Subject: Nitrogen evaporator for our sample preparation benches

Hello,

Our laboratories dry down extracts before analysis, often a dozen at a time. We need a 12-position dry block nitrogen evaporator: a heated block for the tubes, with nitrogen blown through needles onto each sample. We expect to take about 1,000 a year.

It will stand in a fume hood, in a space 250 mm wide, 430 mm deep and 500 mm high, not counting the mains plug. That height must hold with the gas head right up, however it is set. One person moves it between hoods, so please keep it under 6 kg.

The tubes are glass, 13 to 14.5 mm across. Most are 75 mm long, some 150 mm. In the short ones the gas must come within 15 mm of the bottom. The long ones must lift straight out past the needles. Each needle should come down within 3 mm of its tube's axis.

We set the height with one hand, at no more than 20 N on the fingers. The head must stay where it is left, and once secured it must hold against a 30 N push down.

Nitrogen comes from our regulator at up to 0.8 bar and 5 L/min, through soft silicone hose of 4 mm bore. We often run fewer than twelve tubes, so each place must shut off by itself, and the open ones should share the gas equally to within a tenth. Solvents are water, ethanol, methanol and acetonitrile. The needles must come out by hand for rinsing or the autoclave.

The block should hold any setting from room temperature to 120 °C within 1 °C, and reach 120 °C in 30 minutes. Supply is 220 V, 50 Hz, through a lead with an IEC 60320 C13 connector.

Tubes break. Up to 40 ml spilled round the block must not reach mains parts. All metal that can be touched must be earthed, at 0.1 ohm or less.

Regards,
Laboratory equipment purchasing

**Design reasoning**

**1. How far the needles must travel**

A well 40 mm deep holds the tube upright. The rim round the block stands 48 mm above the well floor. To lift a 150 mm tube out over it, the tips must stand 150 + 48 = 198 mm above that floor. For a short tube they must come down to 15 mm. I take 12 to 202 mm, a range of 190 mm.

One 190 mm rack stroke does not fit. At the lowest setting the rack's end is 5 mm above the bench and the pinion is at 160 mm. Raised by 190 mm, that end would be at 195 mm and out of mesh. So I split the travel: 145 mm by rack for daily use, and 45 mm by letting the whole column down into its socket when the tube length changes.

**2. One column behind the block**

Two posts beside the block would carry the head evenly, but both guides would have to run parallel, and they would stand beside the tubes. One column at the back leaves the front and sides open. The price is an overhang of 97 mm.

With about 10 N of head and rack and the 30 N push, the moment is 40 × 97 = 3,900 N mm. In the column's spigot (24.5 mm outside, 19 mm bore, section modulus about 916 mm³) that is 4 MPa. Play matters more than strength.

- Column: stainless tube 25 × 3 mm, so the 18 mm steel rack runs inside it.
- Socket: aluminium, 79 mm high. The raised column keeps 33 mm in it.
- Thumb screw: its dog runs in a keyway and keys, stops and clamps the column. Its head is 30 mm across, so 300 N mm takes 300 / 15 = 20 N at the rim; a 20 mm head would take 30 N. An NBR ring slows the column when it is eased.
- Guide screw: a 3.5 mm dog in a 3.55 mm slot stops the rack turning and ends its stroke.

**3. A head that stays put**

A plain sliding clamp would drop the head when loosened. A worm would hold it, but winds slowly. I use a 12-tooth, module 1 pinion: 37.7 mm a turn, under four turns for the stroke.

This gearing does not lock itself. The head pulls 10 N × 6 mm = 60 N mm at the pinion. A wave spring, pressed by 1.7 mm at 60 N/mm, gives 102 N on two rubbing faces of 5.5 mm mean radius. At a friction of 0.2 that is 224 N mm, and at 0.1 still 112. A spring half as strong would leave 56 N mm at 0.1, and the head could sink.

Winding up takes 60 + 224 + about 50 for rack friction, or 334 N mm. On the 38 mm wheel that is 18 N.

A knob on an M6 bolt locks the rack through a brass pad. Tightened to 500 N mm it presses with 500 / (0.2 × 6) = 417 N. At a friction of 0.15 on two sides it holds 125 N. The knob is 50 mm across, so this takes 500 / 25 = 20 N at the rim; a 25 mm knob would take 40 N. The block lifter has the same knob.

**4. Shutting off one place**

Twelve small valves would add twelve stems and seats. Instead each needle is its own valve. It passes right through the head and has a 0.7 mm side port. Pushed home, the port lies in the gas pocket. Pulled up past the upper seal, it gets no gas.

- Seals: EPDM rings of 1.8 mm cord in a 1.55 mm gap, a 14% squeeze. They also hold the needle by friction.
- Pocket: three channels joined by a fourth, milled in the aluminium manifold. Ribs under the lid take the upper glands and leave 1.9 mm for the gas.
- Sharing: at 5 / 12 = 0.42 L/min the port drops about 450 Pa. The gas speed in a channel, about 5 m/s, is worth only 15 Pa.
- Lid gasket: silicone, 1.5 mm thick in a 1.2 mm groove, a 20% squeeze.

**5. Heat above, mains below**

A heater fixed to the block would tie a removable, washable piece to mains leads. So the block (105 × 83 × 45 mm, aluminium, about 0.8 kg) stands loose in a cast aluminium well, with the heater screwed underneath. The well has no opening in its floor or walls and holds about 50 ml round the block. The surround's skirt drips inside it, and a silicone seal closes the gap.

Block and well weigh 1.3 kg. Heating them by 100 K at 150 W takes 1.3 × 900 × 100 / 150 = 780 s, or 13 minutes before losses. The PTC heater limits itself, and a 135 °C cut-out with manual reset backs up the control. Fibre board in a steel tray insulates the walls, and phenolic spacers carry the assembly.

**6. Case and panel**

The chassis is 2.5 mm aluminium, because it carries the column. In steel of the same thickness it would add 0.2 L × 5.2 kg/L = 1 kg and use up the mass allowance. The cover is 1 mm steel with nine vents a side. The console slopes at 16° and carries the 5 V board. It is dark grey PPS with glass fibre, the surround's material, because acetonitrile would attack ABS; that costs 0.13 kg. Clear film under a polyester overlay closes the display windows.

**Making 1,000 a year**

- Chassis, cover, tray: laser-cut and bent, with holes clear of the bends.
- Console, surround, glands, knobs: injection-moulded, with draft and even walls. The console's panel openings are milled.
- Well: gravity die-cast with 2° of draft. Seat and underside are milled, and the threads are blind.
- Block, manifold, lid, arm, gear housing: milled aluminium, left bare, with round inside corners.
- Column, socket, collar, thumb screw, wheel, caps: turned from stock sizes.
- Rack and pinion: turned; the rack's teeth are milled, the pinion's hobbed.
- Needles: cut from drawn tube, drilled and ground.
- Gasket, bay seal, film: die-cut.
- Bought: heater, sensor, cut-out, relay, power supply, C14 inlet with fuse, rocker switch, displays, rings, springs and fasteners.

**Assembly**

1. Fit studs, feet, inlet, power supply, relay and socket to the chassis.
2. Build tray, insulation, well, seal and heater parts; mount them on the spacers.
3. Fit board, film, overlay and switch to the console; mount it and wire up.
4. Fit surround and collar to the cover; close the case and add the block.
5. Build the lift on its column, slide it into the socket and fit the thumb screw.
6. Build the gas head, set it on the rack, add the needles and centre them over the wells.

**Check against the brief**

- Twelve tubes of 13 to 14.5 mm: met, in 15 mm wells.
- Space: met. Width 226 mm of 250; depth 407 mm of 430 with the block lifter standing behind; height 445 mm of 500 with the head up and needles raised 35 mm. Pulled up more than 90 mm there, a needle would pass 500 mm, so the head must be wound down before needles are taken out.
- Under 6 kg: met on the sum of the parts, about 5.2 kg.
- Within 15 mm of a short tube's bottom: met, 12 mm.
- Long tubes lift out: met with the column high and needles home, 202 mm against 198.
- Needles within 3 mm of the axis: missed at worst. Lean in the glands can give 1.5 mm, play in the two keys 0.6 mm, tilt of the raised column 0.4 mm, the block's play in the surround 0.5 mm and a long 13 mm tube's lean in its well 1 + 17 × 2 / 40 = 1.9 mm at the tips, 17 mm above the block: 4.9 mm before tolerances. Closer glands alone would leave 3.4 mm, so keys, column and surround must guide more closely too; how closely has to be worked out and tested.
- Fingers at 20 N or less: to be tested at the wheel, which takes 18 N, and more to start it; met at the rims of lock knob and thumb screw, with 20 N shared by finger and thumb; missed when the column is raised for long tubes. That lifts 14 N, and the drag that keeps the column from dropping must be more than 14 N again, so the hand needs over 28 N. A constant-force spring must carry the 14 N, and a looser ring drag by less than that; the spring's place has to be worked out and the hand's pull measured. One hand is enough if the drags hold, as screws, wheel and column are worked in turn.
- Stays where left: to be tested. At a friction of 0.1 the drag falls to 112 N mm, against the head's 60.
- Holds 30 N when secured: to be tested. The thumb screw is the weaker clamp: 300 N mm gives 250 N, which holds 75 N against 44 N of push and weight.
- Hose of 4 mm bore: met, it stretches over a 5 mm stem.
- Tight at 0.8 bar, with the hose's grip on that plain stem, and equal sharing: to be tested.
- Single shut-off and removable needles: met. Raised 10 mm, a needle's port is clear of the upper ring; pulled further, the needle slides out by hand. Its tin-silver solder melts at 221 °C, well above an autoclave's 134 °C.
- Listed solvents: met at the needle seals by EPDM and at the console by PPS. Hydrocarbons and chlorinated solvents would attack the EPDM.
- 120 °C in 30 minutes, within 1 °C: to be tested. The sensor sits in the well's floor, so the block lags it; the controller's firmware, not written yet, must correct for that. Settings near room temperature are not shown: the block can only be heated, and power supply and relay, low in front of it, warm the case. The lowest setting it holds has to be worked out and measured.
- 220 V supply and C13 lead: met, with a C14 inlet and a 220 V heater; the power supply's rated 230 V is within 5% of the mains.
- 40 ml spill: met, about 50 ml.
- All touchable metal earthed at 0.1 ohm: missed. Chassis, cover and well have earth leads, but the needles sit in plastic glands and rubber rings, and the block only lies in its well. The path through the sliding lift is to be tested. A flexible lead must earth gear housing and gas head, and contact springs the handwheel, needles and block. The lead's run over 190 mm of travel and the springs' places have to be worked out, and the resistance measured. The lid is bare, because anodising would insulate it from the manifold.

Trade-offs I accept: with the column high, the tips stop 57 mm above the floor of a 150 mm tube. The head should be locked before needles are pushed home. Gas keeps flowing when the timer ends.

**Next**

1. Work out the closer guides for the needles, the column's constant-force spring and looser ring, the earth lead and contact springs, and the controller's firmware. The model that follows has none of them yet.
2. Release it only with all of them in and every test named above passed: each serves a need of the brief.

design.py (build123d, millimetres) builds the pieces and their assembly, and ends with product, the parts list, where each made piece names the folder of its shop programs. Its other words: bodies: what moves as one, the first standing still; joins: how the copies of a body hold; joints: a tree, each at 0 in the pose drawn; after: joints that move first; holds_by: the pair that keeps a setting, or hand, or load; stops: copies that meet at the end of a range; couples: gears, screws, belts and cables; followers: pushed along until they touch; springs: their two ends; order: each copy with the way it comes from, and how far; show: about six seconds of the product at work; comes_out: pulls right out; beside: lies by the product; pushed: stays until it is moved on; yearly: how many are made in a year; spec: the ratings, loads, sizes and flows of such a product; harnesses: wires and cables with their ends, holds and runs, cut to length. Part 1 of 2:

FILE: design.py
"""Twelve-position dry block nitrogen evaporator: a heated block under a head of gas needles on a rack lift."""
import math
from functools import cache

from build123d import *


# Case
WIDTH, LENGTH, HEIGHT, COVER_L = 226, 355, 85, 230
FOOT_H, COVER_T, BEND_R = 6, 1, 1.2
CHASSIS_T, CHASSIS_R = 2.5, 2.5  # aluminium, thick enough to carry the column
FLOOR = FOOT_H + CHASSIS_T
TOP = FLOOR + HEIGHT
VENTS, VENT_PITCH, VENT, VENT_Z = 9, 8, (3.5, 35), 40
RETURN, RETURN_GAP = 18, 12  # the cover's flanges, and how far they stop from its ends
CHASSIS_W, CHASSIS_L, REAR_Y, REAR_H = 220, 275, -1, HEIGHT - COVER_T - 0.4
COVER_SCREWS = [(x, y) for x in (-102, 102) for y in (-30, -200)]
FEET = [(x, y) for x in (-85, 85) for y in (-25, -250)]
CONSOLE_STUDS, SKID_W = [(x, -242) for x in (-60, 60)], 12
CLINCH_HOLE, CLEAR = 5.4, {3: 3.4, 4: 4.5}

# Console; places on its panel are measured from the middle of the crease
SEAM, WALL, EDGE_R, DRAFT, LIP = 0.3, 3, 2.5, 1, 3
CONSOLE_BACK = -COVER_L - SEAM
CREASE_Y, SLOPE, CREASE_R = -248, 16, 25
SIDE_TAPER, CORNER_R, NOSE_R = 2, 58, 320
NOSE_Z, STEP_Y, STEP_R = 21, -288, 8
RIM_W, RIM_H, RIM_SLOPE = 4.5, 1.4, 17.5
PANEL = Pos(0, CREASE_Y, HEIGHT - 0.2) * Rot(SLOPE, 0, 0)
OVERLAY_T, OVERLAY_BACK, OVERLAY_FRONT, OVERLAY_W = 0.3, -4, -108, 215
FILM_T = 0.2  # the overlay's clear layer, which closes its windows
KEY_PITCH, KEY_D = 18.5, 12
KEY_HOLE, KEY_RISE, KEY_H, KEY_TRAVEL = 16, 0.5, 8.5, 0.25  # the overlay spans the hole, 0.2 above the stem
KEYS = [(x + k * KEY_PITCH, -74) for x in (-75.5, 25) for k in range(3)]
LAMPS, LAMP_D = [(x, y) for x in (-87.5, 24.5) for y in (-26, -32)], 3
DISPLAYS = {"actual": ((-57, -34), (50.3, 19), (49.5, 16), 4),  # place, module, window, digits
            "set": ((-68, -51), (30.2, 10), (29, 9), 4),
            "timer": ((43, -34), (25, 19), (24.5, 16), 2)}
DISPLAY_PLAY, CUTTER_R, RELIEF_D = 0.6, 1.1, 2
ROCKER_AT, ROCKER_HOLE, ROCKER_SWING = (-3.5, -63), (11.6, 30), 24
ROCKER_SLOT = (ROCKER_HOLE[0], ROCKER_HOLE[1] + 2)  # in the overlay, under the bezel
ROCKER_RELIEFS = [(ROCKER_AT[0] + i * (ROCKER_HOLE[0] - 1) / 2, ROCKER_AT[1] + j * (ROCKER_HOLE[1] - 1) / 2) for i in (-1, 1) for j in (-1, 1)]
BOARD_T, BOARD_GAP, POST_HOLE, SCREW_SINK = 1.6, 5, 3.2, 6.8
BOARD_Z = -WALL - BOARD_GAP  # the board's upper face
BOARD_OUTLINE = [(-95, -12), (73, -12), (73, -82), (9, -82), (9, -41), (-16, -41), (-16, -82), (-83, -82), (-95, -60)]
BOARD_SCREWS = [(-88, -18), (-22, -18), (66, -18), (-66, -64), (-26, -64), (17, -64), (53, -64)]

# Inside the rocker switch; heights are measured from the rocker's pivot
TRUNNION_D, ROCKER_HEEL, CHAMBER_L, CHAMBER_FLOOR = 2, (12.6, -3), 22, -15.5
BLADE, BLADE_TILT, FULCRUM_Z = (5, 21, 0.6), 10, -12.6
CHEEK, CHEEK_PLAY = (1.4, 0.8), 0.15  # the cradle's cheeks stand in notches of the blade
HORN_GAP, HORN_H = 8.1, 5.5
CONTACT_ARM, CONTACT_D, CONTACT_H = 9, 2.5, 0.5  # the contacts part by 3 mm
PLUNGER_D, PLUNGER_L, BARREL_D, BARREL_BORE, BARREL_L, SPRING_SEAT = 3, 8, 6, 3.1, 9, 2
SPRING_WIRE, SPRING_FREE, SPRING_RATE, PLUNGER_TRAVEL = 0.45, 9.5, 3.15, 1

# Heating block and its bay
BAY_Y, PITCH = -124, 26.5
WELLS = [((i - 1.5) * PITCH, (j - 1) * PITCH) for j in range(3) for i in range(4)]
BLOCK, BLOCK_R, WELL_D, LEAD_IN = (105, 83, 45), 3, 15, 0.5
WELL_DEPTH, BLOCK_CHAMFER = 40, 2  # the chamfer leads the block into its bay
LIFTER, LIFTER_DEPTH = (0, -PITCH / 2), 12
LIFTER_AT, LIFTER_L = (-60, 27), 50  # the lifter is kept behind the case
BAY = (BLOCK[0] + 1, BLOCK[1] + 1)
FRAME, FRAME_WALL, SKIRT = (128, 106, 5), 2, 10
FRAME_HOLE, FRAME_SCREW_HOLE, INSERT_D, INSERT_L = (BAY[0] + 5, BAY[1] + 5), 2.9, 3.5, 3
FRAME_SCREWS = [(x, y) for x in (-60, 60) for y in (-35, 35)]
PLATE, PLATE_T, PLATE_THREAD = (120, 98, 53), 10, 7.1  # over its rim; round the block it holds a spill of 50 ml
PLATE_WALL, PLATE_R, CAST_DRAFT, GUTTER = 3.5, 8, 2, 1
BLOCK_SEAT = (BLOCK[0] - 2 * BLOCK_CHAMFER, BLOCK[1] - 2 * BLOCK_CHAMFER)
TRAY, TRAY_T, TRAY_WINDOW = (137, 115, 55), 0.8, (76, 70)
BAY_SEAL_T, BAY_SEAL_GRIP = 1, 0.3
SPACER_D, SPACER_L, SPACERS = 10, 26.5, [(x, y) for x in (-46, 46) for y in (-35, 35)]
LAGGING_T, LAGGING_H, LAGGING_GAP = 6, PLATE[2] - 0.5, 0.3
SIDE_LAGGING, END_LAGGING = PLATE[0] + 2 * LAGGING_T, PLATE[1]
HEATER, HEATER_SCREWS = (66, 30, 6), [(-28, 0), (28, 0)]
CUTOUT_AT, SENSOR_AT, PLATE_EARTH = (-12, 25), (-15, -25), (24, 25)
CUTOUT_SCREWS = [(CUTOUT_AT[0] + x, CUTOUT_AT[1]) for x in (-12, 12)]
PLATE_Z = FLOOR + SPACER_L + TRAY_T
BLOCK_Z = PLATE_Z + PLATE_T

# Mains parts
INLET_AT, INLET_HOLE = (65, 42), (27.5, 31.5)  # IEC 60320 C14
SUPPLY_AT, SUPPLY_EARS, RELAY_AT, RELAY_EARS, EARTH_AT = (-54, -203), 33, (60, -203), 23.8, (38, -58)
UNIT_STUDS = [(x + s * ear, y) for (x, y), ear in ((SUPPLY_AT, SUPPLY_EARS), (RELAY_AT, RELAY_EARS)) for s in (-1, 1)]
COVER_EARTH_AT = (103, -60)
TIES = [(68, -82), (68, -128), (5, -180), (-74, -160)]

# Column and lift
COLUMN_Y, COLUMN_D, COLUMN_WALL, COLUMN_L = -27, 25, 3, 141
COLUMN_DOWN = 45  # the column stands high for 150 mm tubes, and is let down so far for shorter ones
COLUMN_Z, COLUMN_SEAT, COLLAR_BORE = FLOOR + COLUMN_DOWN + 1, COLUMN_D + 0.1, COLUMN_D + 0.2
KEYWAY_W, KEYWAY_DEPTH, CLAMP_Z, CLAMP_HOLE = 4, 1.5, 71, 8  # the thumb screw's dog keys, stops and clamps the column
KEYWAY_AT, KEYWAY_L = CLAMP_Z - COLUMN_Z + COLUMN_DOWN / 2, COLUMN_DOWN + KEYWAY_W
THUMB_D, THUMB_H, THUMB_L, THUMB_DOG, THUMB_RELIEF = 30, 7, 18, 2.5, 1.5  # M6
DRAG_AT, DRAG_GROOVE, DRAG_W, DRAG_BORE, DRAG_CORD = 5, 22.6, 2, 22.5, 1.5  # squeezed 17%, this ring keeps the eased column from dropping
SOCKET_D, SOCKET_H, SOCKET_THREAD, SOCKET_MOUTH = 45, 79, 10, 0.6
SOCKET_CHAMFER, RACK_HOLE = 2, 20  # the foot clears the rear wall's bend, and the lowered rack the floor
SOCKET_SCREWS = [(17.5 * math.sin(a), -17.5 * math.cos(a)) for a in map(math.radians, (0, 120, 240))]
COLLAR_D, COLLAR_H, COLLAR_HOLE = 35, 3.5, 27.8
HOUSING_W, HOUSING_H, HOUSING_FRONT, HOUSING_BACK, SPIGOT = 30, 34, -22.5, 19.5, 12
HOUSING_Z = COLUMN_Z + COLUMN_L - SPIGOT
SPIGOT_D, SPIGOT_DIMPLE_D, SPIGOT_DIMPLE = 24.5, 5.1, 1  # the housing's set screw stands in line with the keyway
RACK_D, RACK_L, RACK_FLAT, RACK_Z = 18, 188, 8, 120
MODULE, TEETH, SHIFT, BACKLASH, FACE = 1, 12, 0.3, 0.1, 14
PINION_Y, PINION_Z, LOCK_Z = -(RACK_FLAT - MODULE + MODULE * (TEETH / 2 + SHIFT)), 22, 24
PINION_D, SHAFT_D, JOURNAL_D, JOURNAL_L, SHAFT_FLAT, FLAT_L = MODULE * (TEETH + 2 + 2 * SHIFT), 8, 6, 4.5, 3.5, 5
BUSH_D, BUSH_L, BUSH_SCREW_X, POCKET_X = 15, 9.3, -11, FACE / 2 + 0.2
BUSH_X, BUSH_R, BUSH_BORE = FACE / 2, BUSH_D / 2 - 0.02, SHAFT_D + 0.03
BUSH_DIMPLE_D, BUSH_DIMPLE, BUSH_DIMPLE_AT = 4.1, 1.5, -BUSH_SCREW_X - BUSH_X  # the bush screw's tip stands in it
THRUST_T, WAVE_FITTED = 0.5, 2.6  # a wave spring grips the bush with 100 N: at least 110 N mm of drag against the head's 60
WHEEL_D, WHEEL_T, HUB_D, HUB_L, WHEEL_SCREW = 38, 6, 19, 8, 3
WHEEL_X = BUSH_X + BUSH_L + THRUST_T + WAVE_FITTED
SHAFT_END = WHEEL_X + HUB_L + WHEEL_T - 0.4
DOWN, UP, DOG_D, SLOT_W, SLOT_DEPTH = 70, 75, 3.5, 3.55, 2.3  # stroke and guide slot
MESH = HOUSING_Z + PINION_Z - RACK_Z  # where the pinion stands along the rack
SLOT_AT, SLOT_L = MESH + (DOWN - UP) / 2, DOWN + UP + DOG_D
GAPS = [MESH + k * math.pi * MODULE for k in range(-26, 26)]
FEED = math.pi * MODULE * TEETH / 360  # mm a degree
KNOB_D, KNOB_H, KNOB_Z, FLUTES, LOCK_L, PAD_D, PAD_L = 50, 9, -2, 30, 20, 4.8, 3

# Gas head
HEAD_Z, BODY, LID_T = 293, (114, 92, 15), 1.5
GASKET_T, GASKET_W, RECESS_DEPTH, RECESS_W = 1.5, 3, 1.2, 4.5  # squeezed 20% when the lid seats on the metal
RECESS_LAND, RECESS_BEND = 0.8, 6  # a wall keeps the gasket out of the channels
LID = (BODY[0] - 0.4, BODY[1] - 0.4)
LID_Z = HEAD_Z + BODY[2]
BOLTS = [(x, y) for x in (-52.5, 0, 52.5) for y in (-41, 0, 41) if x or y] + [(x * PITCH, y * PITCH / 2) for x in (-1, 1) for y in (-1, 1)]
ROWS = [(0, j * PITCH) for j in (-1, 0, 1)]
CHANNEL_W, CHANNEL_DEPTH, CROSS_W, RIB_W, RIB_H = 9, 7.7, 6, 8.9, 5.8  # the ribs locate the lid; gas runs under them
GLAND_D, GLAND_TIP, GLAND_H, GLAND_BELLY = 11.5, 9.5, 10.5, 3
GLAND_PITCH, GLAND_THREAD, GLAND_NOSE, GLAND_TAP = 0.75, 3, 4.2, 4.15  # M6 x 0.75, finger-tight: four turns outlast the hollow neck
SEAT_D, SEAT_DEPTH, SEAL_BORE, CORD, NEEDLE_HOLE = 5.2, 6.5, 1.8, 1.8, 2.3  # rings squeezed 14% fill 70% of the plain bore below the thread
NEEDLE_D, NEEDLE_WALL, NEEDLE_L = 2.1, 0.4, 150  # 14 gauge; its heavy wall takes the countersink
PORT_D, PORT_SINK, PORT_AT = 0.7, 1.1, 27  # the needle's side port
WAIST = [(NEEDLE_D / 2 - dip, z - PORT_AT) for dip, z in ((0, -1.6), (0.1, -0.7), (0.1, 0.7), (0, 1.6))]  # eases the rings over the port
TIP = [(NEEDLE_D / 2 - 0.2, -NEEDLE_L), (NEEDLE_D / 2, 0.6 - NEEDLE_L)]  # a lead-in for the rings
CAP_D, CAP_H, NECK_D, NECK_L, CAP_GRIP = 8, 15, 4.6, 5.5, 8
SEATED = LID_Z + LID_T + GLAND_H  # a cap's underside when its needle blows
RAISED = [25, 27, 29, 20, 27, 29, 35, 27, 28, 32, 31, 30]  # each needle is pulled up by so much, and shut off
NIPPLE_Y, NIPPLE_AF, NIPPLE_HEX, NIPPLE_THREAD, STEM_D, STEM_L, NIPPLE_BORE = PITCH, 12, 3, 10, 5, 15, 3.3
NIPPLE_TAP, WASHER_T, WASHER_PILOT, NIPPLE_RELIEF = 11, 1, 0.7, 1.5
ARM_W, ARM_T, ARM_Z, EAR_W, EAR_T, ARM_SCREW_Z = 34, 15, 294, 76, 6, 6.5
ARM_REACH = COLUMN_Y - BAY_Y - BODY[1] / 2
ARM_SCREWS, ARM_THREAD = (-28, 28), 9.1
DIMPLE_D, DIMPLE = 6.2, 1.5  # seat of the arm's set screw in the rack

PITCHES = {3: 0.5, 4: 0.7, 5: 0.8, 6: 1}
ABOVE, BELOW = (Align.CENTER, Align.CENTER, Align.MIN), (Align.CENTER, Align.CENTER, Align.MAX)
CUT, FLIP = Mode.SUBTRACT, Rot(180, 0, 0)
LEFT, RIGHT, BACK = Rot(0, -90, 0), Rot(0, 90, 0), Rot(-90, 0, 0)  # turn +z that way


def tan(degrees):
    return math.tan(math.radians(degrees))


def drilled(d, depth, point=True):
    """A hole down from the current places, ending in a 140 degree point."""
    Cylinder(d / 2, depth, align=BELOW, mode=CUT)
    if point:
        with Locations((0, 0, -depth)):
            Cone(0, d / 2, d / 2 * tan(20), align=BELOW, mode=CUT)


def tapped(d, depth, pitch=None):
    pitch = pitch or PITCHES[d]
    drilled(d, depth, point=False)
    drilled(d - pitch, depth + 1.7 * pitch)


def turned(profile):
    with BuildPart() as piece:
        with BuildSketch(Plane.XZ):
            Polygon(*profile, align=None)
        revolve(axis=Axis.Z)
    return piece.part


def nosed(width, back, front, corner_r, nose_r):
    """The console's plan: sides that close in a little, round corners and a bowed nose."""
    side = width / 2 - (back - front) * tan(SIDE_TAPER)
    bow = nose_r - math.sqrt(nose_r**2 - side**2)
    side += bow * tan(SIDE_TAPER)
    with BuildSketch() as plan:
        with BuildLine():
            Polyline((-side, front + bow), (-width / 2, back), (width / 2, back), (side, front + bow))
            ThreePointArc((side, front + bow), (0, front), (-side, front + bow))
        make_face()
        fillet(plan.vertices().group_by(Axis.Y)[0], corner_r)
    return plan.sketch


# ---- Case

def make_cover():
    outer = BEND_R + COVER_T
    with BuildPart() as cover:
        with BuildSketch(Plane.XZ):
            with Locations((0, HEIGHT / 2)):
                RectangleRounded(WIDTH, HEIGHT, outer)
                RectangleRounded(WIDTH - 2 * COVER_T, HEIGHT - 2 * COVER_T, BEND_R, mode=CUT)
            Rectangle(WIDTH - 2 * RETURN, 4, mode=CUT)
        extrude(amount=COVER_L)
        with Locations((0, 0, 0), (0, -COVER_L, 0)):
            Box(WIDTH - 2 * outer, 2 * RETURN_GAP, 4, mode=CUT)
        with BuildSketch(Plane.YZ):
            with Locations((BAY_Y, VENT_Z)), GridLocations(VENT_PITCH, 0, VENTS, 1):
                RectangleRounded(*VENT, 0.5)
        extrude(amount=WIDTH, both=True, mode=CUT)
        with BuildSketch(Plane.XY.offset(HEIGHT)):
            with Locations((0, BAY_Y)):
                RectangleRounded(*FRAME_HOLE, 1)
                with Locations(*FRAME_SCREWS):
                    Circle(FRAME_SCREW_HOLE / 2)
            with Locations((0, COLUMN_Y)):
                Circle(COLLAR_HOLE / 2)
        extrude(amount=-COVER_T, mode=CUT)
        with Locations(*COVER_SCREWS):
            Hole(CLINCH_HOLE / 2, COVER_T)
        with Locations(COVER_EARTH_AT):
            Hole(2, COVER_T)
    return cover.part


FLOOR_STUDS = [*CONSOLE_STUDS, *UNIT_STUDS, EARTH_AT]
FLOOR_SCREWS = [*COVER_SCREWS, *[(x, y + BAY_Y) for x, y in SPACERS], *[(x, y + COLUMN_Y) for x, y in SOCKET_SCREWS]]


def make_chassis():
    wall = REAR_Y - CHASSIS_T
    with BuildPart() as chassis:
        with BuildSketch(Plane.YZ) as side:
            Polygon((-CHASSIS_L, -CHASSIS_T), (REAR_Y, -CHASSIS_T), (REAR_Y, REAR_H), (wall, REAR_H), (wall, 0), (-CHASSIS_L, 0), align=None)
            fillet(side.vertices().sort_by_distance((REAR_Y, -CHASSIS_T, 0))[0], CHASSIS_R + CHASSIS_T)
            fillet(side.vertices().sort_by_distance((wall, 0, 0))[0], CHASSIS_R)
        extrude(amount=CHASSIS_W / 2, both=True)
        with Locations(*FLOOR_STUDS):
            Hole(2, CHASSIS_T)
        with Locations(*FLOOR_SCREWS):
            Hole(CLEAR[4] / 2, CHASSIS_T)
        with Locations((0, COLUMN_Y)):
            Hole(RACK_HOLE / 2, CHASSIS_T)
        with BuildSketch(Plane.XZ):
            with Locations(INLET_AT):
                RectangleRounded(*INLET_HOLE, 1)
            with Locations((0, CLAMP_Z - FLOOR)):
                Circle(CLAMP_HOLE / 2)
        extrude(amount=5, mode=CUT)
    return chassis.part


def console_deck(inset, rise=0, slope=SLOPE):
    """The sloping upper body, `inset` inside the skin; a room runs out at the back."""
    back, front, crease = CONSOLE_BACK + 2 * inset, inset - LENGTH, CREASE_Y + inset * tan(SLOPE / 2)
    top, under = PANEL.position.Z + rise - inset, NOSE_Z + inset
    with BuildPart() as deck:
        with BuildSketch(Plane.YZ) as side:
            Polygon((back, under - (back - STEP_Y) * tan(DRAFT)), (back, top + (back - crease) * tan(DRAFT)), (crease, top),
                    (front - 1, top - (crease - front + 1) * tan(slope)), (front - 1, under + (STEP_Y - front + 1) * tan(DRAFT)), align=None)
            fillet(side.vertices().filter_by_position(Axis.X, crease - 1, crease + 1), CREASE_R - inset)
        extrude(amount=WIDTH, both=True)
        with BuildSketch():
            add(nosed(WIDTH - 2 * inset * (1 - 2 * tan(SIDE_TAPER)), back, front, CORNER_R - inset, NOSE_R - inset))
        extrude(amount=2 * HEIGHT, mode=Mode.INTERSECT)
        if not inset:
            fillet([e for e in deck.edges() if e.center().Y < back - 0.1 and abs((e % 0.5).Z) < 0.9
                    and abs((e @ 0).X + (e @ 1).X) + (e.geom_type != GeomType.LINE) > 0.5], EDGE_R)
    return deck.part


def console_plinth(inset):
    back, front = CONSOLE_BACK + 2 * inset, STEP_Y + inset
    half = WIDTH / 2 - inset * (1 - 2 * tan(SIDE_TAPER))
    narrow = half - (back - front) * tan(SIDE_TAPER)
    with BuildPart() as plinth:
        with BuildSketch() as plan:
            Polygon((-half, back), (-narrow, front), (narrow, front), (half, back), align=None)
            fillet(plan.vertices().group_by(Axis.Y)[0], STEP_R - inset)
        extrude(amount=2 * NOSE_Z)
        split(bisect_by=Plane(Pos(0, CONSOLE_BACK, inset) * Rot(-DRAFT, 0, 0)))
        if not inset:
            fillet(plinth.faces().sort_by(Axis.Z)[0].edges().sort_by(Axis.Y)[:-1], EDGE_R - 0.5)
    return plinth.part


@cache
def console_skin():
    with BuildPart() as rims:
        add(console_deck(0, RIM_H, RIM_SLOPE))
        with BuildSketch():
            with Locations((0, CONSOLE_BACK + 1)):
                Trapezoid(WIDTH - 2 * RIM_W + 3, 140, 90 - DRAFT, align=(Align.CENTER, Align.MAX))
        extrude(amount=2 * HEIGHT, mode=CUT)
    with BuildPart() as skin:
        add([console_deck(0), console_plinth(0)])
        add(rims.part)
    return skin.part


@cache
def console_moulding():
    with BuildPart() as shell:
        add(console_skin())
        with Locations((0, CONSOLE_BACK, HEIGHT - COVER_T - 0.1)):
            Box(WIDTH - 20, 2 * LIP, WALL, align=BELOW)  # the lip under the cover
        with BuildSketch(), Locations(*[(x, (CONSOLE_BACK - CHASSIS_L) / 2) for x, _ in CONSOLE_STUDS]):
            Trapezoid(SKID_W, CHASSIS_L + CONSOLE_BACK, 90 - DRAFT, rotation=180)
        extrude(amount=WALL)  # level skids under the drafted floor
        add([console_deck(WALL), console_plinth(WALL)], mode=CUT)
    return shell.part


PANEL_WINDOWS = [(at, (w + 2 * DISPLAY_PLAY, h + 2 * DISPLAY_PLAY)) for at, (w, h), _, _ in DISPLAYS.values()] + [(ROCKER_AT, ROCKER_HOLE)]


def make_console():
    with BuildPart() as console:
        add(console_moulding())
        with BuildSketch(Plane(PANEL)):
            for at, size in PANEL_WINDOWS:
                with Locations(at):
                    RectangleRounded(*size, CUTTER_R)
            with Locations(*KEYS):
                Circle(KEY_HOLE / 2)
            with Locations(*LAMPS):
                Circle(CLEAR[3] / 2)
            with Locations(*ROCKER_RELIEFS):
                Circle(RELIEF_D / 2)
        extrude(amount=WALL + 1, both=True, mode=CUT)
        with Locations(PANEL), Locations(*BOARD_SCREWS):
            CounterSinkHole(CLEAR[3] / 2, SCREW_SINK / 2, WALL + 1, 90)
        with Locations(*CONSOLE_STUDS):
            Hole(CLEAR[4] / 2, WALL + 1)
    return console.part


def panel_outline():
    with BuildSketch() as plan:
        add(nosed(OVERLAY_W, OVERLAY_BACK, OVERLAY_FRONT, CORNER_R - 3, NOSE_R - 15))
        fillet(plan.vertices().group_by(Axis.Y)[-1], 1)
        with Locations(ROCKER_AT):
            RectangleRounded(*ROCKER_SLOT, CUTTER_R, mode=CUT)
    return plan.sketch


def film_blank():
    with BuildSketch() as blank:
        add(panel_outline())
        with Locations(*KEYS[1::3]):
            SlotCenterToCenter(2 * KEY_PITCH, KEY_HOLE, mode=CUT)
    return blank.sketch


def make_window_film():
    """Laminated under the overlay, it closes the windows of displays and lamps, as the overlay closes its key slots."""
    with BuildPart() as film:
        extrude(film_blank(), FILM_T, dir=(0, 0, 1))
    return film.part


def overlay_blank():
    with BuildSketch() as blank:
        add(panel_outline())
        with Locations(*LAMPS):
            Circle(LAMP_D / 2, mode=CUT)
        for at, _, window, _ in DISPLAYS.values():
            with Locations(at):
                RectangleRounded(*window, CUTTER_R, mode=CUT)
    return blank.sketch


def key_domes():  # the keys are embossed to be found by touch
    with BuildPart() as domes, Locations(*KEYS):
        Cone(KEY_D / 2 + 0.5, KEY_D / 2 - 0.5, KEY_RISE, align=ABOVE)
    return domes.part


def make_overlay():
    with BuildPart() as overlay:
        extrude(overlay_blank(), OVERLAY_T, dir=(0, 0, 1))
        add(Pos(0, 0, OVERLAY_T) * key_domes())
        add(key_domes(), mode=CUT)
    return overlay.part


def make_control_board():
    with BuildPart() as board:
        with BuildSketch() as plan:
            Polygon(*BOARD_OUTLINE[::-1], align=None)
            fillet(plan.vertices(), 2)
            with Locations(*BOARD_SCREWS):
                Circle(POST_HOLE / 2, mode=CUT)
        extrude(amount=BOARD_T)
    return board.part


# ---- Heater

def make_block():
    with BuildPart() as block:
        with BuildSketch():
            RectangleRounded(*BLOCK[:2], BLOCK_R)
        extrude(amount=BLOCK[2])
        chamfer(block.edges().group_by(Axis.Z)[0], BLOCK_CHAMFER)
        with Locations((0, 0, BLOCK[2])):
            with Locations(*WELLS):
                drilled(WELL_D, WELL_DEPTH - WELL_D / 2 * tan(20))
                Cone(WELL_D / 2, WELL_D / 2 + LEAD_IN, LEAD_IN, align=BELOW, mode=CUT)
            with Locations(LIFTER):
                tapped(6, LIFTER_DEPTH)
                Cone(3, 3 + LEAD_IN, LEAD_IN, align=BELOW, mode=CUT)
    return block.part


def make_surround():
    """A frame on the cover, cored from below, with a skirt that guides the block and drips inside the heater plate's walls."""
    x, y, high = FRAME
    with BuildPart() as frame:
        with BuildSketch():
            RectangleRounded(x, y, 0.8)
        extrude(amount=high, taper=1)
        with BuildSketch():
            RectangleRounded(x - 2 * FRAME_WALL, y - 2 * FRAME_WALL, 0.8)
            Rectangle(BAY[0] + 2 * FRAME_WALL, BAY[1] + 2 * FRAME_WALL, mode=CUT)
            with Locations(*FRAME_SCREWS):
                Circle(INSERT_D - 0.2, mode=CUT)
        extrude(amount=high - 2.5, mode=CUT)
        with BuildSketch():
            RectangleRounded(BAY[0] + 2 * FRAME_WALL, BAY[1] + 2 * FRAME_WALL, 1)
        extrude(amount=-SKIRT, taper=1)
        with BuildSketch(Plane.XY.offset(-SKIRT)):
            RectangleRounded(*BAY, 0.8)
        extrude(amount=SKIRT + high, taper=-1, mode=CUT)
        with Locations(*FRAME_SCREWS):
            Hole(INSERT_D / 2, INSERT_L + 0.8)
    return frame.part


def plate_casting(stock=0):
    """A closed well: the block's seat, a gutter and walls all round, which keep spills from the mains parts below."""
    x, y, high = PLATE
    floor = PLATE_T - GUTTER
    with BuildPart() as casting:
        with BuildSketch(Plane.XY.offset(high)):
            RectangleRounded(x, y, PLATE_R)
        extrude(amount=-high - stock, taper=CAST_DRAFT)
        with BuildSketch(Plane.XY.offset(high)):
            RectangleRounded(x - 2 * PLATE_WALL, y - 2 * PLATE_WALL, PLATE_R - PLATE_WALL)
        extrude(amount=floor - high, taper=CAST_DRAFT, mode=CUT)
        fillet(casting.edges().group_by(Axis.Z)[1], 2)
        with BuildSketch(Plane.XY.offset(floor)):
            RectangleRounded(*BLOCK_SEAT, 5)
        extrude(amount=GUTTER + stock)
    return casting.part


def make_heater_plate():
    with BuildPart() as plate:
        add(plate_casting())
        for d, places in ((4, [*SPACERS, SENSOR_AT, PLATE_EARTH]), (3, HEATER_SCREWS + CUTOUT_SCREWS)):
            with Locations(*places), Locations(FLIP):
                tapped(d, PLATE_THREAD)
    return plate.part


def bay_seal_blank():
    with BuildSketch() as blank:
        RectangleRounded(TRAY[0] - 3, TRAY[1] - 3, 1)
        RectangleRounded(*[side + 2 * (FRAME_WALL - BAY_SEAL_GRIP) for side in BAY], 1, mode=CUT)
    return blank.sketch


def make_bay_seal():
    """Lies on the well's rim and over the insulation; its lip grips the surround's skirt and keeps vapour out of the case."""
    with BuildPart() as seal:
        extrude(bay_seal_blank(), BAY_SEAL_T)
    return seal.part


def make_tray():
    """The insulation stands on its floor, between its walls and the well's."""
    x, y, high = TRAY
    outer = BEND_R + TRAY_T
    with BuildPart() as tray:
        for plane, across, along in ((Plane.XZ, x, y), (Plane.YZ, y, x)):
            with BuildSketch(plane), Locations((0, high)):
                RectangleRounded(across, 2 * high, outer)
                RectangleRounded(across - 2 * TRAY_T, 2 * (high - TRAY_T), BEND_R, mode=CUT)
                Rectangle(across, high, align=(Align.CENTER, Align.MIN), mode=CUT)
            extrude(amount=along / 2 - outer, both=True)
        with BuildSketch():
            RectangleRounded(*TRAY_WINDOW, 3)
            with Locations(*SPACERS):
                Circle(CLEAR[4] / 2)
        extrude(amount=TRAY_T, mode=CUT)
    return tray.part


def make_lagging(length):
    with BuildPart() as slab:
        Box(length, LAGGING_H, LAGGING_T, align=ABOVE)
    return slab.part


def make_spacer():
    with BuildPart() as spacer:
        Cylinder(SPACER_D / 2, SPACER_L, align=ABOVE)
        Hole(CLEAR[4] / 2)
    return spacer.part


# ---- Column and lift

def make_socket():
    with BuildPart() as socket:
        Cylinder(SOCKET_D / 2, SOCKET_H, align=ABOVE)
        chamfer(socket.edges().sort_by(Axis.Z)[0], SOCKET_CHAMFER)
        Hole(COLUMN_SEAT / 2)
        with Locations((0, 0, SOCKET_H)):
            Cone(COLUMN_SEAT / 2, COLUMN_SEAT / 2 + SOCKET_MOUTH, 2 * SOCKET_MOUTH, align=BELOW, mode=CUT)
        with Locations(*SOCKET_SCREWS), Locations(FLIP):
            tapped(4, SOCKET_THREAD)
        with Locations(Pos(0, 0, CLAMP_Z - FLOOR) * BACK):
            Cylinder(3, SOCKET_D, align=ABOVE, mode=CUT)
    return socket.part


SPIGOT_R, SPIGOT_FROM = SPIGOT_D / 2 - 0.015, COLUMN_L - SPIGOT - 0.2
COLUMN_TOP = [(COLUMN_D / 2, SPIGOT_FROM), (SPIGOT_R, SPIGOT_FROM), (SPIGOT_R, COLUMN_L - 0.5), (SPIGOT_R - 0.5, COLUMN_L)]


def make_column():
    r, bore = COLUMN_D / 2, COLUMN_D / 2 - COLUMN_WALL
    with BuildPart() as column:
        add(turned([(bore, 0), (r - 0.5, 0), (r, 0.5), *COLUMN_TOP, (bore, COLUMN_L)]))
        with BuildSketch(Plane.XZ), Locations((r, DRAG_AT)):
            Rectangle(COLUMN_D - DRAG_GROOVE, DRAG_W)
        revolve(axis=Axis.Z, mode=CUT)
        with BuildSketch(Plane.XZ.offset(-r)), Locations((0, KEYWAY_AT)):
            SlotOverall(KEYWAY_L, KEYWAY_W, rotation=90)
        extrude(amount=KEYWAY_DEPTH, mode=CUT)
        with Locations(Pos(0, r, COLUMN_L - SPIGOT / 2) * BACK):
            drilled(SPIGOT_DIMPLE_D, SPIGOT_DIMPLE, point=False)
    return column.part


THUMB_TIP = [(KEYWAY_W / 2 - 0.22, 0), (KEYWAY_W / 2 - 0.02, 0.2), (KEYWAY_W / 2 - 0.02, THUMB_DOG), (2.3, THUMB_DOG), (3, THUMB_DOG + 0.7)]
THUMB_NECK = [(3, THUMB_L - THUMB_RELIEF), (2.3, THUMB_L - THUMB_RELIEF), (2.3, THUMB_L)]
THUMB_HEAD = [(THUMB_D / 2 - 0.5, THUMB_L), (THUMB_D / 2, THUMB_L + 0.5), (THUMB_D / 2, THUMB_L + THUMB_H - 0.5), (THUMB_D / 2 - 0.5, THUMB_L + THUMB_H)]


def make_thumb_screw():  # knurled; backed off two turns, it lets the whole lift out of the case
    return turned([(0, 0), *THUMB_TIP, *THUMB_NECK, *THUMB_HEAD, (0, THUMB_L + THUMB_H)])


NECK_R = COLLAR_HOLE / 2 - 0.15
COLLAR = [(NECK_R - 0.3, -4), (NECK_R + 0.45, -1.7), (NECK_R + 0.45, -1.3), (NECK_R, -1.3), (NECK_R, 0),  # a barb under the cover
          (COLLAR_D / 2, 0), (COLLAR_D / 2, COLLAR_H - 0.5), (COLLAR_D / 2 - 0.5, COLLAR_H)]


def make_collar():
    return turned([(COLLAR_BORE / 2, -4), *COLLAR, (COLLAR_BORE / 2, COLLAR_H)])


def make_gear_housing():
    with BuildPart() as housing:
        with Locations((0, (HOUSING_FRONT + HOUSING_BACK) / 2)):
            Box(HOUSING_W, HOUSING_BACK - HOUSING_FRONT, HOUSING_H, align=ABOVE)
        chamfer(housing.edges().filter_by(Axis.Z), 0.5)
        Hole(RACK_D / 2, HOUSING_H)
        Hole(SPIGOT_D / 2, SPIGOT)
        with Locations(Pos(0, PINION_Y, PINION_Z) * LEFT):
            with Locations((0, 0, HOUSING_W / 2)):
                drilled(BUSH_D, HOUSING_W / 2 + POCKET_X, point=False)
            drilled(JOURNAL_D, POCKET_X + JOURNAL_L + 0.8)
        for d, place in ((4, Pos(BUSH_SCREW_X, PINION_Y, PINION_Z)), (5, Pos(0, 0, PINION_Z) * LEFT),
                         (6, Pos(0, 0, LOCK_Z) * BACK), (5, Pos(0, 0, SPIGOT / 2) * BACK)):
            with Locations(place):
                Cylinder(d / 2, HOUSING_H, align=ABOVE, mode=CUT)
    return housing.part


RACK = [(RACK_D / 2 - 0.52, 0), (RACK_D / 2 - 0.02, 0.5), (RACK_D / 2 - 0.02, RACK_L - 0.5), (RACK_D / 2 - 0.52, RACK_L)]
DIMPLE_Z = ARM_Z + ARM_SCREW_Z - RACK_Z
FLAT_FROM, FLAT_TO = GAPS[0] - 2, GAPS[-1] + 2


def make_rack():
    pitch_line, half = MODULE - RACK_FLAT, math.pi * MODULE / 4
    root, mouth = half - 1.25 * MODULE * tan(20), half + 2 * MODULE * tan(20)
    with BuildPart() as rack:
        add(turned([(0, 0), *RACK, (0, RACK_L)]))
        with BuildSketch(Plane.YZ):
            with Locations((-RACK_FLAT, FLAT_FROM)):
                Rectangle(2, FLAT_TO - FLAT_FROM, align=(Align.MAX, Align.MIN))
            with Locations(*[(pitch_line, z) for z in GAPS]):
                Polygon((1.25 * MODULE, -root), (1.25 * MODULE, root), (-2 * MODULE, mouth), (-2 * MODULE, -mouth), align=None)
        extrude(amount=RACK_D, both=True, mode=CUT)
        with BuildSketch(Plane.YZ.offset(-RACK_D / 2)), Locations((0, SLOT_AT)):
            SlotOverall(SLOT_L, SLOT_W, rotation=90)  # guides and stops the rack
        extrude(amount=SLOT_DEPTH, mode=CUT)
        with Locations(Pos(-RACK_D / 2, 0, DIMPLE_Z) * LEFT):
            drilled(DIMPLE_D, DIMPLE, point=False)
    return rack.part


def tooth_outline():
    """Involute teeth with a profile shift, the first on +x."""
    pitch_r, angle = MODULE * TEETH / 2, math.radians(20)
    base, root, tip = pitch_r * math.cos(angle), PINION_D / 2 - 2.25 * MODULE, PINION_D / 2
    involute = lambda a: math.tan(a) - a
    half = (MODULE * (math.pi / 2 + 2 * SHIFT * math.tan(angle)) - BACKLASH) / (2 * pitch_r) + involute(angle)
    polar = lambda r, a: (r * math.cos(a), r * math.sin(a))
    flank = [(r, half - involute(math.acos(base / r))) for r in (base + (tip - base) * (k / 4) ** 1.5 for k in range(5))]
    with BuildSketch() as gear:
        with BuildLine():
            for k in range(TEETH):
                at, step = 2 * math.pi * k / TEETH, 2 * math.pi / TEETH
                for side in (-1, 1):
                    Line(polar(root, at + side * half), polar(base, at + side * half))
                    Spline(*[polar(r, at + side * a) for r, a in flank])
                RadiusArc(polar(tip, at - flank[-1][1]), polar(tip, at + flank[-1][1]), -tip)
                RadiusArc(polar(root, at + half), polar(root, at + step - half), -root)
        make_face()
    return gear.sketch


SHAFT_R, JOURNAL_R, JOURNAL_END = SHAFT_D / 2 - 0.02, JOURNAL_D / 2 - 0.02, -FACE / 2 - JOURNAL_L
SHAFT = [(SHAFT_R, FACE / 2), (SHAFT_R, SHAFT_END - 0.4), (SHAFT_R - 0.4, SHAFT_END)]
JOURNAL = [(JOURNAL_R - 0.4, JOURNAL_END), (JOURNAL_R, JOURNAL_END + 0.4), (JOURNAL_R, -FACE / 2)]


def make_pinion():
    with BuildPart() as pinion:
        add(turned([(0, JOURNAL_END), *JOURNAL, *SHAFT, (0, SHAFT_END)]))
        with BuildSketch():
            add(tooth_outline())
        extrude(amount=FACE / 2, both=True)
        with Locations((SHAFT_FLAT + 1, 0, WHEEL_X + WHEEL_SCREW)):
            Box(2, SHAFT_D, FLAT_L, mode=CUT)
    return pinion.part


def make_bush():
    with BuildPart() as bush:
        Cylinder(BUSH_R, BUSH_L, align=ABOVE)
        with Locations(Pos(BUSH_R, 0, BUSH_DIMPLE_AT) * RIGHT):
            drilled(BUSH_DIMPLE_D, BUSH_DIMPLE, point=False)
        Hole(BUSH_BORE / 2)
    return bush.part


WHEEL_COVE, WHEEL_ROUND = 3, 1.5


def make_handwheel():
    with BuildPart() as wheel:
        Cylinder(HUB_D / 2, HUB_L, align=ABOVE)
        with Locations((0, 0, HUB_L)):
            Cylinder(WHEEL_D / 2, WHEEL_T, align=ABOVE)
        rings = wheel.edges().filter_by(GeomType.CIRCLE).group_by(SortBy.RADIUS)
        fillet(rings[1], WHEEL_ROUND)
        fillet(rings[0].sort_by(Axis.Z)[-1], WHEEL_COVE)
        Hole(SHAFT_D / 2)
        with Locations(Pos(0, 0, WHEEL_SCREW) * RIGHT):
            Cylinder(2, HUB_D, align=ABOVE, mode=CUT)
    return wheel.part


def knob_outside():
    """Moulded over the head of an M6 bolt, whose bearing face is at z = 0."""
    r, top = KNOB_D / 2, KNOB_Z + KNOB_H
    with BuildPart() as knob:
        add(turned([(0, KNOB_Z), (7, KNOB_Z), (7.2, top - 2.5), (r - 2.8, top - 2.5), (r - 2.6, KNOB_Z), (r, KNOB_Z), (r - 0.2, top - 1), (r - 1.2, top), (0, top)]))
        with Locations((0, 0, KNOB_Z)), PolarLocations(r + 0.1, FLUTES):
            Cone(0.8, 1, KNOB_H, align=ABOVE, mode=CUT)
    return knob.part


def make_lock_knob():
    with BuildPart() as knob:
        add(knob_outside())
        add(make_lock_bolt(), mode=CUT)
    return knob.part


def make_lock_pad():
    with BuildPart() as pad:
        Cylinder(PAD_D / 2, PAD_L, align=ABOVE)
    return pad.part


# ---- Gas head

def arm_plan():
    with BuildSketch() as plan:
        Circle(ARM_W / 2)
        Rectangle(ARM_W, ARM_REACH, align=(Align.CENTER, Align.MAX))
        with Locations((0, EAR_T / 2 - ARM_REACH)):
            RectangleRounded(EAR_W, EAR_T, 1)
        fillet([plan.vertices().sort_by_distance((x, EAR_T - ARM_REACH, 0))[0] for x in (-ARM_W / 2, ARM_W / 2)], 5.5)
    return plan.sketch


def make_arm():
    with BuildPart() as arm:
        extrude(arm_plan(), ARM_T)
        Hole(RACK_D / 2)
        with Locations(Pos(0, 0, ARM_SCREW_Z) * LEFT):
            Cylinder(3, ARM_W, align=ABOVE, mode=CUT)
        with Locations(*[Pos(x, -ARM_REACH, ARM_SCREW_Z) * BACK for x in ARM_SCREWS]):
            Hole(CLEAR[4] / 2, EAR_T + 1)
    return arm.part


def gland_seats():
    """The gland's thread, the O-ring's seat and the needle's hole, down from the current place."""
    with Locations(*WELLS):
        drilled(6, GLAND_TAP, point=False)
        drilled(SEAT_D, SEAT_DEPTH, point=False)
        drilled(NEEDLE_HOLE, SEAT_DEPTH + 1.5, point=False)


def gallery(margin=0):
    """Three channels, one under each row, joined by a fourth; or the line `margin` outside them."""
    with BuildSketch() as plan:
        with Locations(*ROWS):
            SlotCenterToCenter(3 * PITCH, CHANNEL_W + 2 * margin)
        Rectangle(CROSS_W + 2 * margin, 2 * PITCH)
        if margin:
            fillet(plan.vertices().filter_by_position(Axis.X, -PITCH, PITCH), RECESS_BEND - margin)
    return plan.sketch


def gasket_track(width):
    middle = RECESS_LAND + RECESS_W / 2
    with BuildSketch() as track:
        add(gallery(middle + width / 2))
        add(gallery(middle - width / 2), mode=CUT)
    return track.sketch


def make_manifold():
    with BuildPart() as body:
        Box(*BODY, align=ABOVE)
        chamfer(body.edges().filter_by(Axis.Z), 0.5)
        for plan, depth in ((gallery(), CHANNEL_DEPTH), (gasket_track(RECESS_W), RECESS_DEPTH)):
            with BuildSketch(Plane.XY.offset(BODY[2])):
                add(plan)
            extrude(amount=-depth, mode=CUT)
        with Locations(FLIP):
            gland_seats()
        with Locations(*BOLTS):
            Hole(CLEAR[4] / 2)
        with Locations(Pos(BODY[0] / 2, NIPPLE_Y, BODY[2] / 2) * RIGHT):
            tapped(8, NIPPLE_TAP, 1)
        with Locations(*[Pos(x, BODY[1] / 2, ARM_Z + ARM_SCREW_Z - HEAD_Z) * BACK for x in ARM_SCREWS]):
            tapped(4, ARM_THREAD)
    return body.part


def make_gasket():
    with BuildPart() as gasket:
        extrude(gasket_track(GASKET_W), GASKET_T)
    return gasket.part


def make_lid():
    """A thin plate with three ribs below, which take the upper glands."""
    with BuildPart() as lid:
        with BuildSketch():
            RectangleRounded(*LID, 1)
        extrude(amount=LID_T)
        with BuildSketch(), Locations(*ROWS):
            SlotCenterToCenter(3 * PITCH, RIB_W)
        extrude(amount=-RIB_H)
        with Locations((0, 0, LID_T)):
            gland_seats()
        with Locations(*BOLTS):
            Hole(CLEAR[4] / 2)
    return lid.part


def make_gland():
    r = NEEDLE_HOLE / 2
    return turned([(r, -GLAND_NOSE), (2.4, -GLAND_NOSE), (2.4, -GLAND_THREAD), (3, -GLAND_THREAD), (3, 0), (3.1, 8.5), (4, 8.5), (4.25, 0),  # thread and coring
                   (GLAND_D / 2, 0), (GLAND_D / 2, GLAND_BELLY), (GLAND_TIP / 2 + 0.05, GLAND_H - 0.5), (GLAND_TIP / 2 - 0.45, GLAND_H), (r + 0.12, GLAND_H)])


def make_needle():
    """Hangs from z = 0; gas enters by the side port when that lies in the manifold, and none when it is pulled clear."""
    with BuildPart() as needle:
        add(turned([(0, -NEEDLE_L), *TIP, *WAIST, (NEEDLE_D / 2, 0), (0, 0)]))
        Hole(NEEDLE_D / 2 - NEEDLE_WALL)
        with Locations(Pos(0, -NEEDLE_D / 2, -PORT_AT) * Rot(90, 0, 0)):
            CounterSinkHole(PORT_D / 2, PORT_SINK / 2, NEEDLE_D / 2, 90)
    return needle.part


CAP_WAIST = (NECK_L + CAP_H) / 2 - 0.5
CAP = [(NECK_D / 2 - 0.2, 0), (NECK_D / 2, 0.2), (NECK_D / 2, NECK_L), (CAP_D / 2 - 0.5, NECK_L), (CAP_D / 2, NECK_L + 0.5),
       (CAP_D / 2, CAP_WAIST - 0.65), (CAP_D / 2 - 0.7, CAP_WAIST - 0.65), (CAP_D / 2 - 0.7, CAP_WAIST + 0.65),
       (CAP_D / 2, CAP_WAIST + 0.65), (CAP_D / 2, CAP_H - 0.5), (CAP_D / 2 - 0.5, CAP_H)]
CAP_BORE = NEEDLE_D + 0.05  # room for the solder


def make_needle_cap():
    with BuildPart() as cap:
        add(turned([(0, 0), *CAP, (0, CAP_H)]))
        with Locations(FLIP):
            drilled(CAP_BORE, CAP_GRIP)
    return cap.part


STEM_END = NIPPLE_HEX + STEM_L
STEM = [(STEM_D / 2, NIPPLE_HEX), (STEM_D / 2, STEM_END - 1), (STEM_D / 2 - 0.3, STEM_END)]  # for hose of 4 mm bore
NIPPLE_NECK = -WASHER_PILOT - NIPPLE_RELIEF
NIPPLE_TAIL = [(3.35, -NIPPLE_THREAD), (4, 0.65 - NIPPLE_THREAD), (4, NIPPLE_NECK), (3.3, NIPPLE_NECK), (3.3, -WASHER_PILOT),
               (4, -WASHER_PILOT), (4, 0)]  # M8 x 1, and a pilot that centres the washer


def make_nipple():
    with BuildPart() as nipple:
        add(turned([(0, -NIPPLE_THREAD), *NIPPLE_TAIL, *STEM, (0, STEM_END)]))
        with BuildSketch():
            RegularPolygon(NIPPLE_AF / 2, 6, major_radius=False)
        extrude(amount=NIPPLE_HEX)
        Hole(NIPPLE_BORE / 2)
    return nipple.part


# ---- Bought parts

def ring(bore, d, high):
    return turned([(bore / 2, 0), (d / 2, 0), (d / 2, high), (bore / 2, high)])


def pan_screw(d, length):
    r, high = {2.5: (2.5, 2.1), 3: (2.8, 2.4), 4: (4, 3.1)}[d]
    with BuildPart() as screw:
        add(turned([(0, -length), (0.38 * d, -length), (d / 2, 0.12 * d - length), (d / 2, 0), (r, 0), (r, 0.45 * high), (0.6 * r, high), (0, high)]))
        with Locations((0, 0, high)), Locations(Rot(0, 0, 0), Rot(0, 0, 90)):
            Box(r, 0.2 * d, high, mode=CUT)
    return screw.part


def stud(length):
    return turned([(0, 0), (2, 0), (2, length - 0.5), (1.55, length), (0, length)])


def keyed(profile, af, top):
    """A screw with a hexagon socket."""
    with BuildPart() as screw:
        add(turned(profile))
        with BuildSketch(Plane.XY.offset(top)):
            RegularPolygon(af / 2, 6, major_radius=False)
        extrude(amount=-0.8 * af, mode=CUT)
    return screw.part


def set_screw(d, length):
    return keyed([(0, -length), (0.38 * d, -length), (d / 2, 0.12 * d - length), (d / 2, 0), (0, 0)], d / 2, 0)


def make_guide_screw():
    return keyed([(0, -8), (DOG_D / 2, -8), (DOG_D / 2, -5.5), (2.5, -5.5), (2.5, 0), (0, 0)], 2.5, 0)


def hexagon(af, high, bore=0):
    with BuildPart() as nut:
        with BuildSketch():
            RegularPolygon(af / 2, 6, major_radius=False)
        extrude(amount=high)
        if bore:
            Hole(bore / 2)
    return nut.part


def make_dome_nut():
    with BuildPart() as nut:
        add(hexagon(7, 3.2))
        Cylinder(3.3, 4.7, align=ABOVE)
        with Locations((0, 0, 4.7)):
            Sphere(3.3)
        Hole(2, 4.8)
    return nut.part


def make_insert():
    with BuildPart() as insert:
        Cylinder(INSERT_D / 2, INSERT_L, align=BELOW)
        Hole(2.5 / 2)
    return insert.part


def make_lock_nut(d):
    af, flats, high = {3: (5.5, 2.4, 4), 4: (7, 3.2, 5)}[d]
    with BuildPart() as nut:
        add(hexagon(af, flats))
        Cylinder(af / 2 - 0.2, high, align=ABOVE)
        Hole(d / 2)
    return nut.part


def make_lock_bolt(length=LOCK_L):
    with BuildPart() as bolt:
        add(hexagon(10, 4))
        add(turned([(0, -length), (2.3, -length), (3, 0.7 - length), (3, 0), (0, 0)]))
    return bolt.part


def o_ring(bore, cord):
    with BuildPart() as seal:
        Torus((bore + cord) / 2, cord / 2)
    return seal.part


def blocks(*boxes, holes=(), d=0):
    """A bought unit of plain boxes, each (x, y, z of its underside, length, width, height)."""
    with BuildPart() as unit:
        for x, y, z, *size in boxes:
            with Locations((x, y, z)):
                Box(*size, align=ABOVE)
        if holes:
            with Locations(*holes):
                Hole(d / 2)
    return unit.part


def make_display(name):
    _, (w, h), (window_w, window_h), digits = DISPLAYS[name]
    tall, bar = 0.4 * window_h, 0.09 * window_h
    with BuildPart() as display:
        Box(w, h, -BOARD_Z, align=BELOW)
        with BuildSketch(), GridLocations(window_w / digits, 0, digits, 1):
            with GridLocations(0, tall, 1, 3):
                Rectangle(tall - 1.4 * bar, bar)
            with GridLocations(tall, tall, 2, 2):
                Rectangle(bar, tall - 1.4 * bar)
        extrude(amount=-0.3, mode=CUT)
    return display.part


def make_key_switch():
    with BuildPart() as switch:
        Box(6, 6, 3.5, align=ABOVE)
        with Locations((0, 0, 3.5)):
            Hole(1.8, 1.5 + KEY_TRAVEL)
    return switch.part


def make_key_stem():
    return turned([(0, 2), (1.75, 2), (1.75, KEY_H), (0, KEY_H)])


ROCKED_ON = Rot(-ROCKER_SWING / 2, 0, 0)
BLADE_ON, BLADE_OFF = (Pos(0, 0, FULCRUM_Z) * Rot(tilt, 0, 0) for tilt in (BLADE_TILT, -BLADE_TILT))
LEDGE_Z = (ROCKED_ON * Pos(0, *ROCKER_HEEL)).position.Z
PLUNGER_Z = (FULCRUM_Z * math.cos(math.radians(BLADE_TILT)) + BLADE[2] + PLUNGER_D / 2) / math.cos(math.radians(BLADE_TILT + ROCKER_SWING / 2))
SPRING_Z = PLUNGER_Z + PLUNGER_L - PLUNGER_D / 2

def make_rocker_body():
    w, l = ROCKER_HOLE[0] - 0.3, ROCKER_HOLE[1] - 0.3
    grip = WALL + FILM_T + OVERLAY_T
    with BuildPart() as body:
        with BuildSketch():
            RectangleRounded(14, 35, 1)
        extrude(amount=2)
        with BuildSketch():
            RectangleRounded(w, l, 0.3)
        extrude(amount=-17)
        with BuildSketch(Plane.YZ):
            Polygon((-l / 2, -grip - 4), (l / 2, -grip - 4), (l / 2 + 0.6, -grip), (-l / 2 - 0.6, -grip), align=None)
        extrude(amount=3, both=True)
        with Locations((0, 0, -17)), GridLocations(0, 10, 1, 2):
            Box(4.8, 0.8, 7, align=BELOW)
        with Locations((0, 0, 2)):
            Box(9, 27, 2 - LEDGE_Z, align=BELOW, mode=CUT)  # its ledges stop the rocker's heels
            Box(9, CHAMBER_L, 2 - CHAMBER_FLOOR, align=BELOW, mode=CUT)
        with Locations(RIGHT):
            Cylinder(TRUNNION_D / 2, w, mode=CUT)
        with BuildSketch(Plane.YZ):
            Polygon((-1, CHAMBER_FLOOR), (1, CHAMBER_FLOOR), (0, FULCRUM_Z), align=None)  # the live terminal's knife edge
        extrude(amount=BLADE[0] / 2, both=True)
        with Locations((0, 0, CHAMBER_FLOOR)), GridLocations(BLADE[0], 0, 2, 1):
            Box(*CHEEK, FULCRUM_Z + 2 * BLADE[2] - CHAMBER_FLOOR, align=ABOVE)
        with Locations(BLADE_ON * Pos(0, -CONTACT_ARM, -CONTACT_H), BLADE_OFF * Pos(0, CONTACT_ARM)):
            Cylinder(CONTACT_D / 2, 2, align=BELOW)  # the load terminal's contact, and the open blade's rest
    return body.part


def make_rocker():
    """Pivots about x on two trunnions; drawn level. The barrel under it takes the spring and the plunger."""
    y, z = ROCKER_HEEL
    with BuildPart() as rocker:
        with BuildSketch(Plane.YZ):
            with BuildLine():
                ThreePointArc((11.6, 5.8), (13, 0), (y, z))
                Line((y, z), (-y, z))
                ThreePointArc((-y, z), (-13, 0), (-11.6, 5.8))
                ThreePointArc((-11.6, 5.8), (0, 4), (11.6, 5.8))
            make_face()
        extrude(amount=4.45, both=True)
        with Locations(RIGHT):
            Cylinder(TRUNNION_D / 2 - 0.03, ROCKER_HOLE[0] - 0.6)
        Cylinder(BARREL_D / 2, BARREL_L, align=BELOW)
        with Locations((0, 0, SPRING_SEAT)):
            drilled(BARREL_BORE, SPRING_SEAT + BARREL_L, point=False)
    return rocker.part


def make_plunger():
    """Its round nose, centred on the origin, rides up the blade and snaps down the other side."""
    with BuildPart() as plunger:
        Sphere(PLUNGER_D / 2)
        Cylinder(PLUNGER_D / 2, PLUNGER_L - PLUNGER_D / 2, align=ABOVE)
    return plunger.part


def make_contact_blade():
    """A see-saw on the knife edge, with a contact under one end. The plunger tips it; if the contact sticks, the barrel forces it over by a horn."""
    with BuildPart() as blade:
        Box(*BLADE, align=ABOVE)
        with GridLocations(BLADE[0], 0, 2, 1):
            Box(*[side + 2 * CHEEK_PLAY for side in CHEEK], BLADE[2], align=ABOVE, mode=CUT)
        with GridLocations(0, HORN_GAP + BLADE[2], 1, 2):
            Box(BLADE[0] / 2, BLADE[2], HORN_H, align=ABOVE)
        with Locations((0, -CONTACT_ARM)):
            Cylinder(CONTACT_D / 2, CONTACT_H, align=BELOW)
    return blade.part


def make_inlet():
    """IEC 60320 C14 with a fuse drawer; snaps into the rear wall."""
    w, h = INLET_HOLE[0] - 0.3, INLET_HOLE[1] - 0.3
    with BuildPart() as inlet:
        Box(w + 4, h + 4, 2.5, align=ABOVE)
        with BuildSketch():
            RectangleRounded(w, h, 1)
        extrude(amount=-19)
        with BuildSketch(Plane.YZ):
            Polygon((-h / 2, -7), (h / 2, -7), (h / 2 + 0.6, -CHASSIS_T), (-h / 2 - 0.6, -CHASSIS_T), align=None)
        extrude(amount=4, both=True)
        with BuildSketch(Plane.XY.offset(2.5)):
            Polygon((-12.2, 3), (-12.2, -8.5), (-7.5, -13.3), (7.5, -13.3), (12.2, -8.5), (12.2, 3), align=None)
        extrude(amount=-18, mode=CUT)
        with Locations((0, 10, 2.5)):
            Box(22, 8, 1.6)
        with Locations((-7, -3, -15.5), (7, -3, -15.5), (0, -7, -15.5)):
            Box(2, 4, 15, align=ABOVE)
        with Locations((0, 0, -19)), GridLocations(9, 0, 3, 1):
            Box(0.8, 4.8, 8, align=BELOW)
    return inlet.part
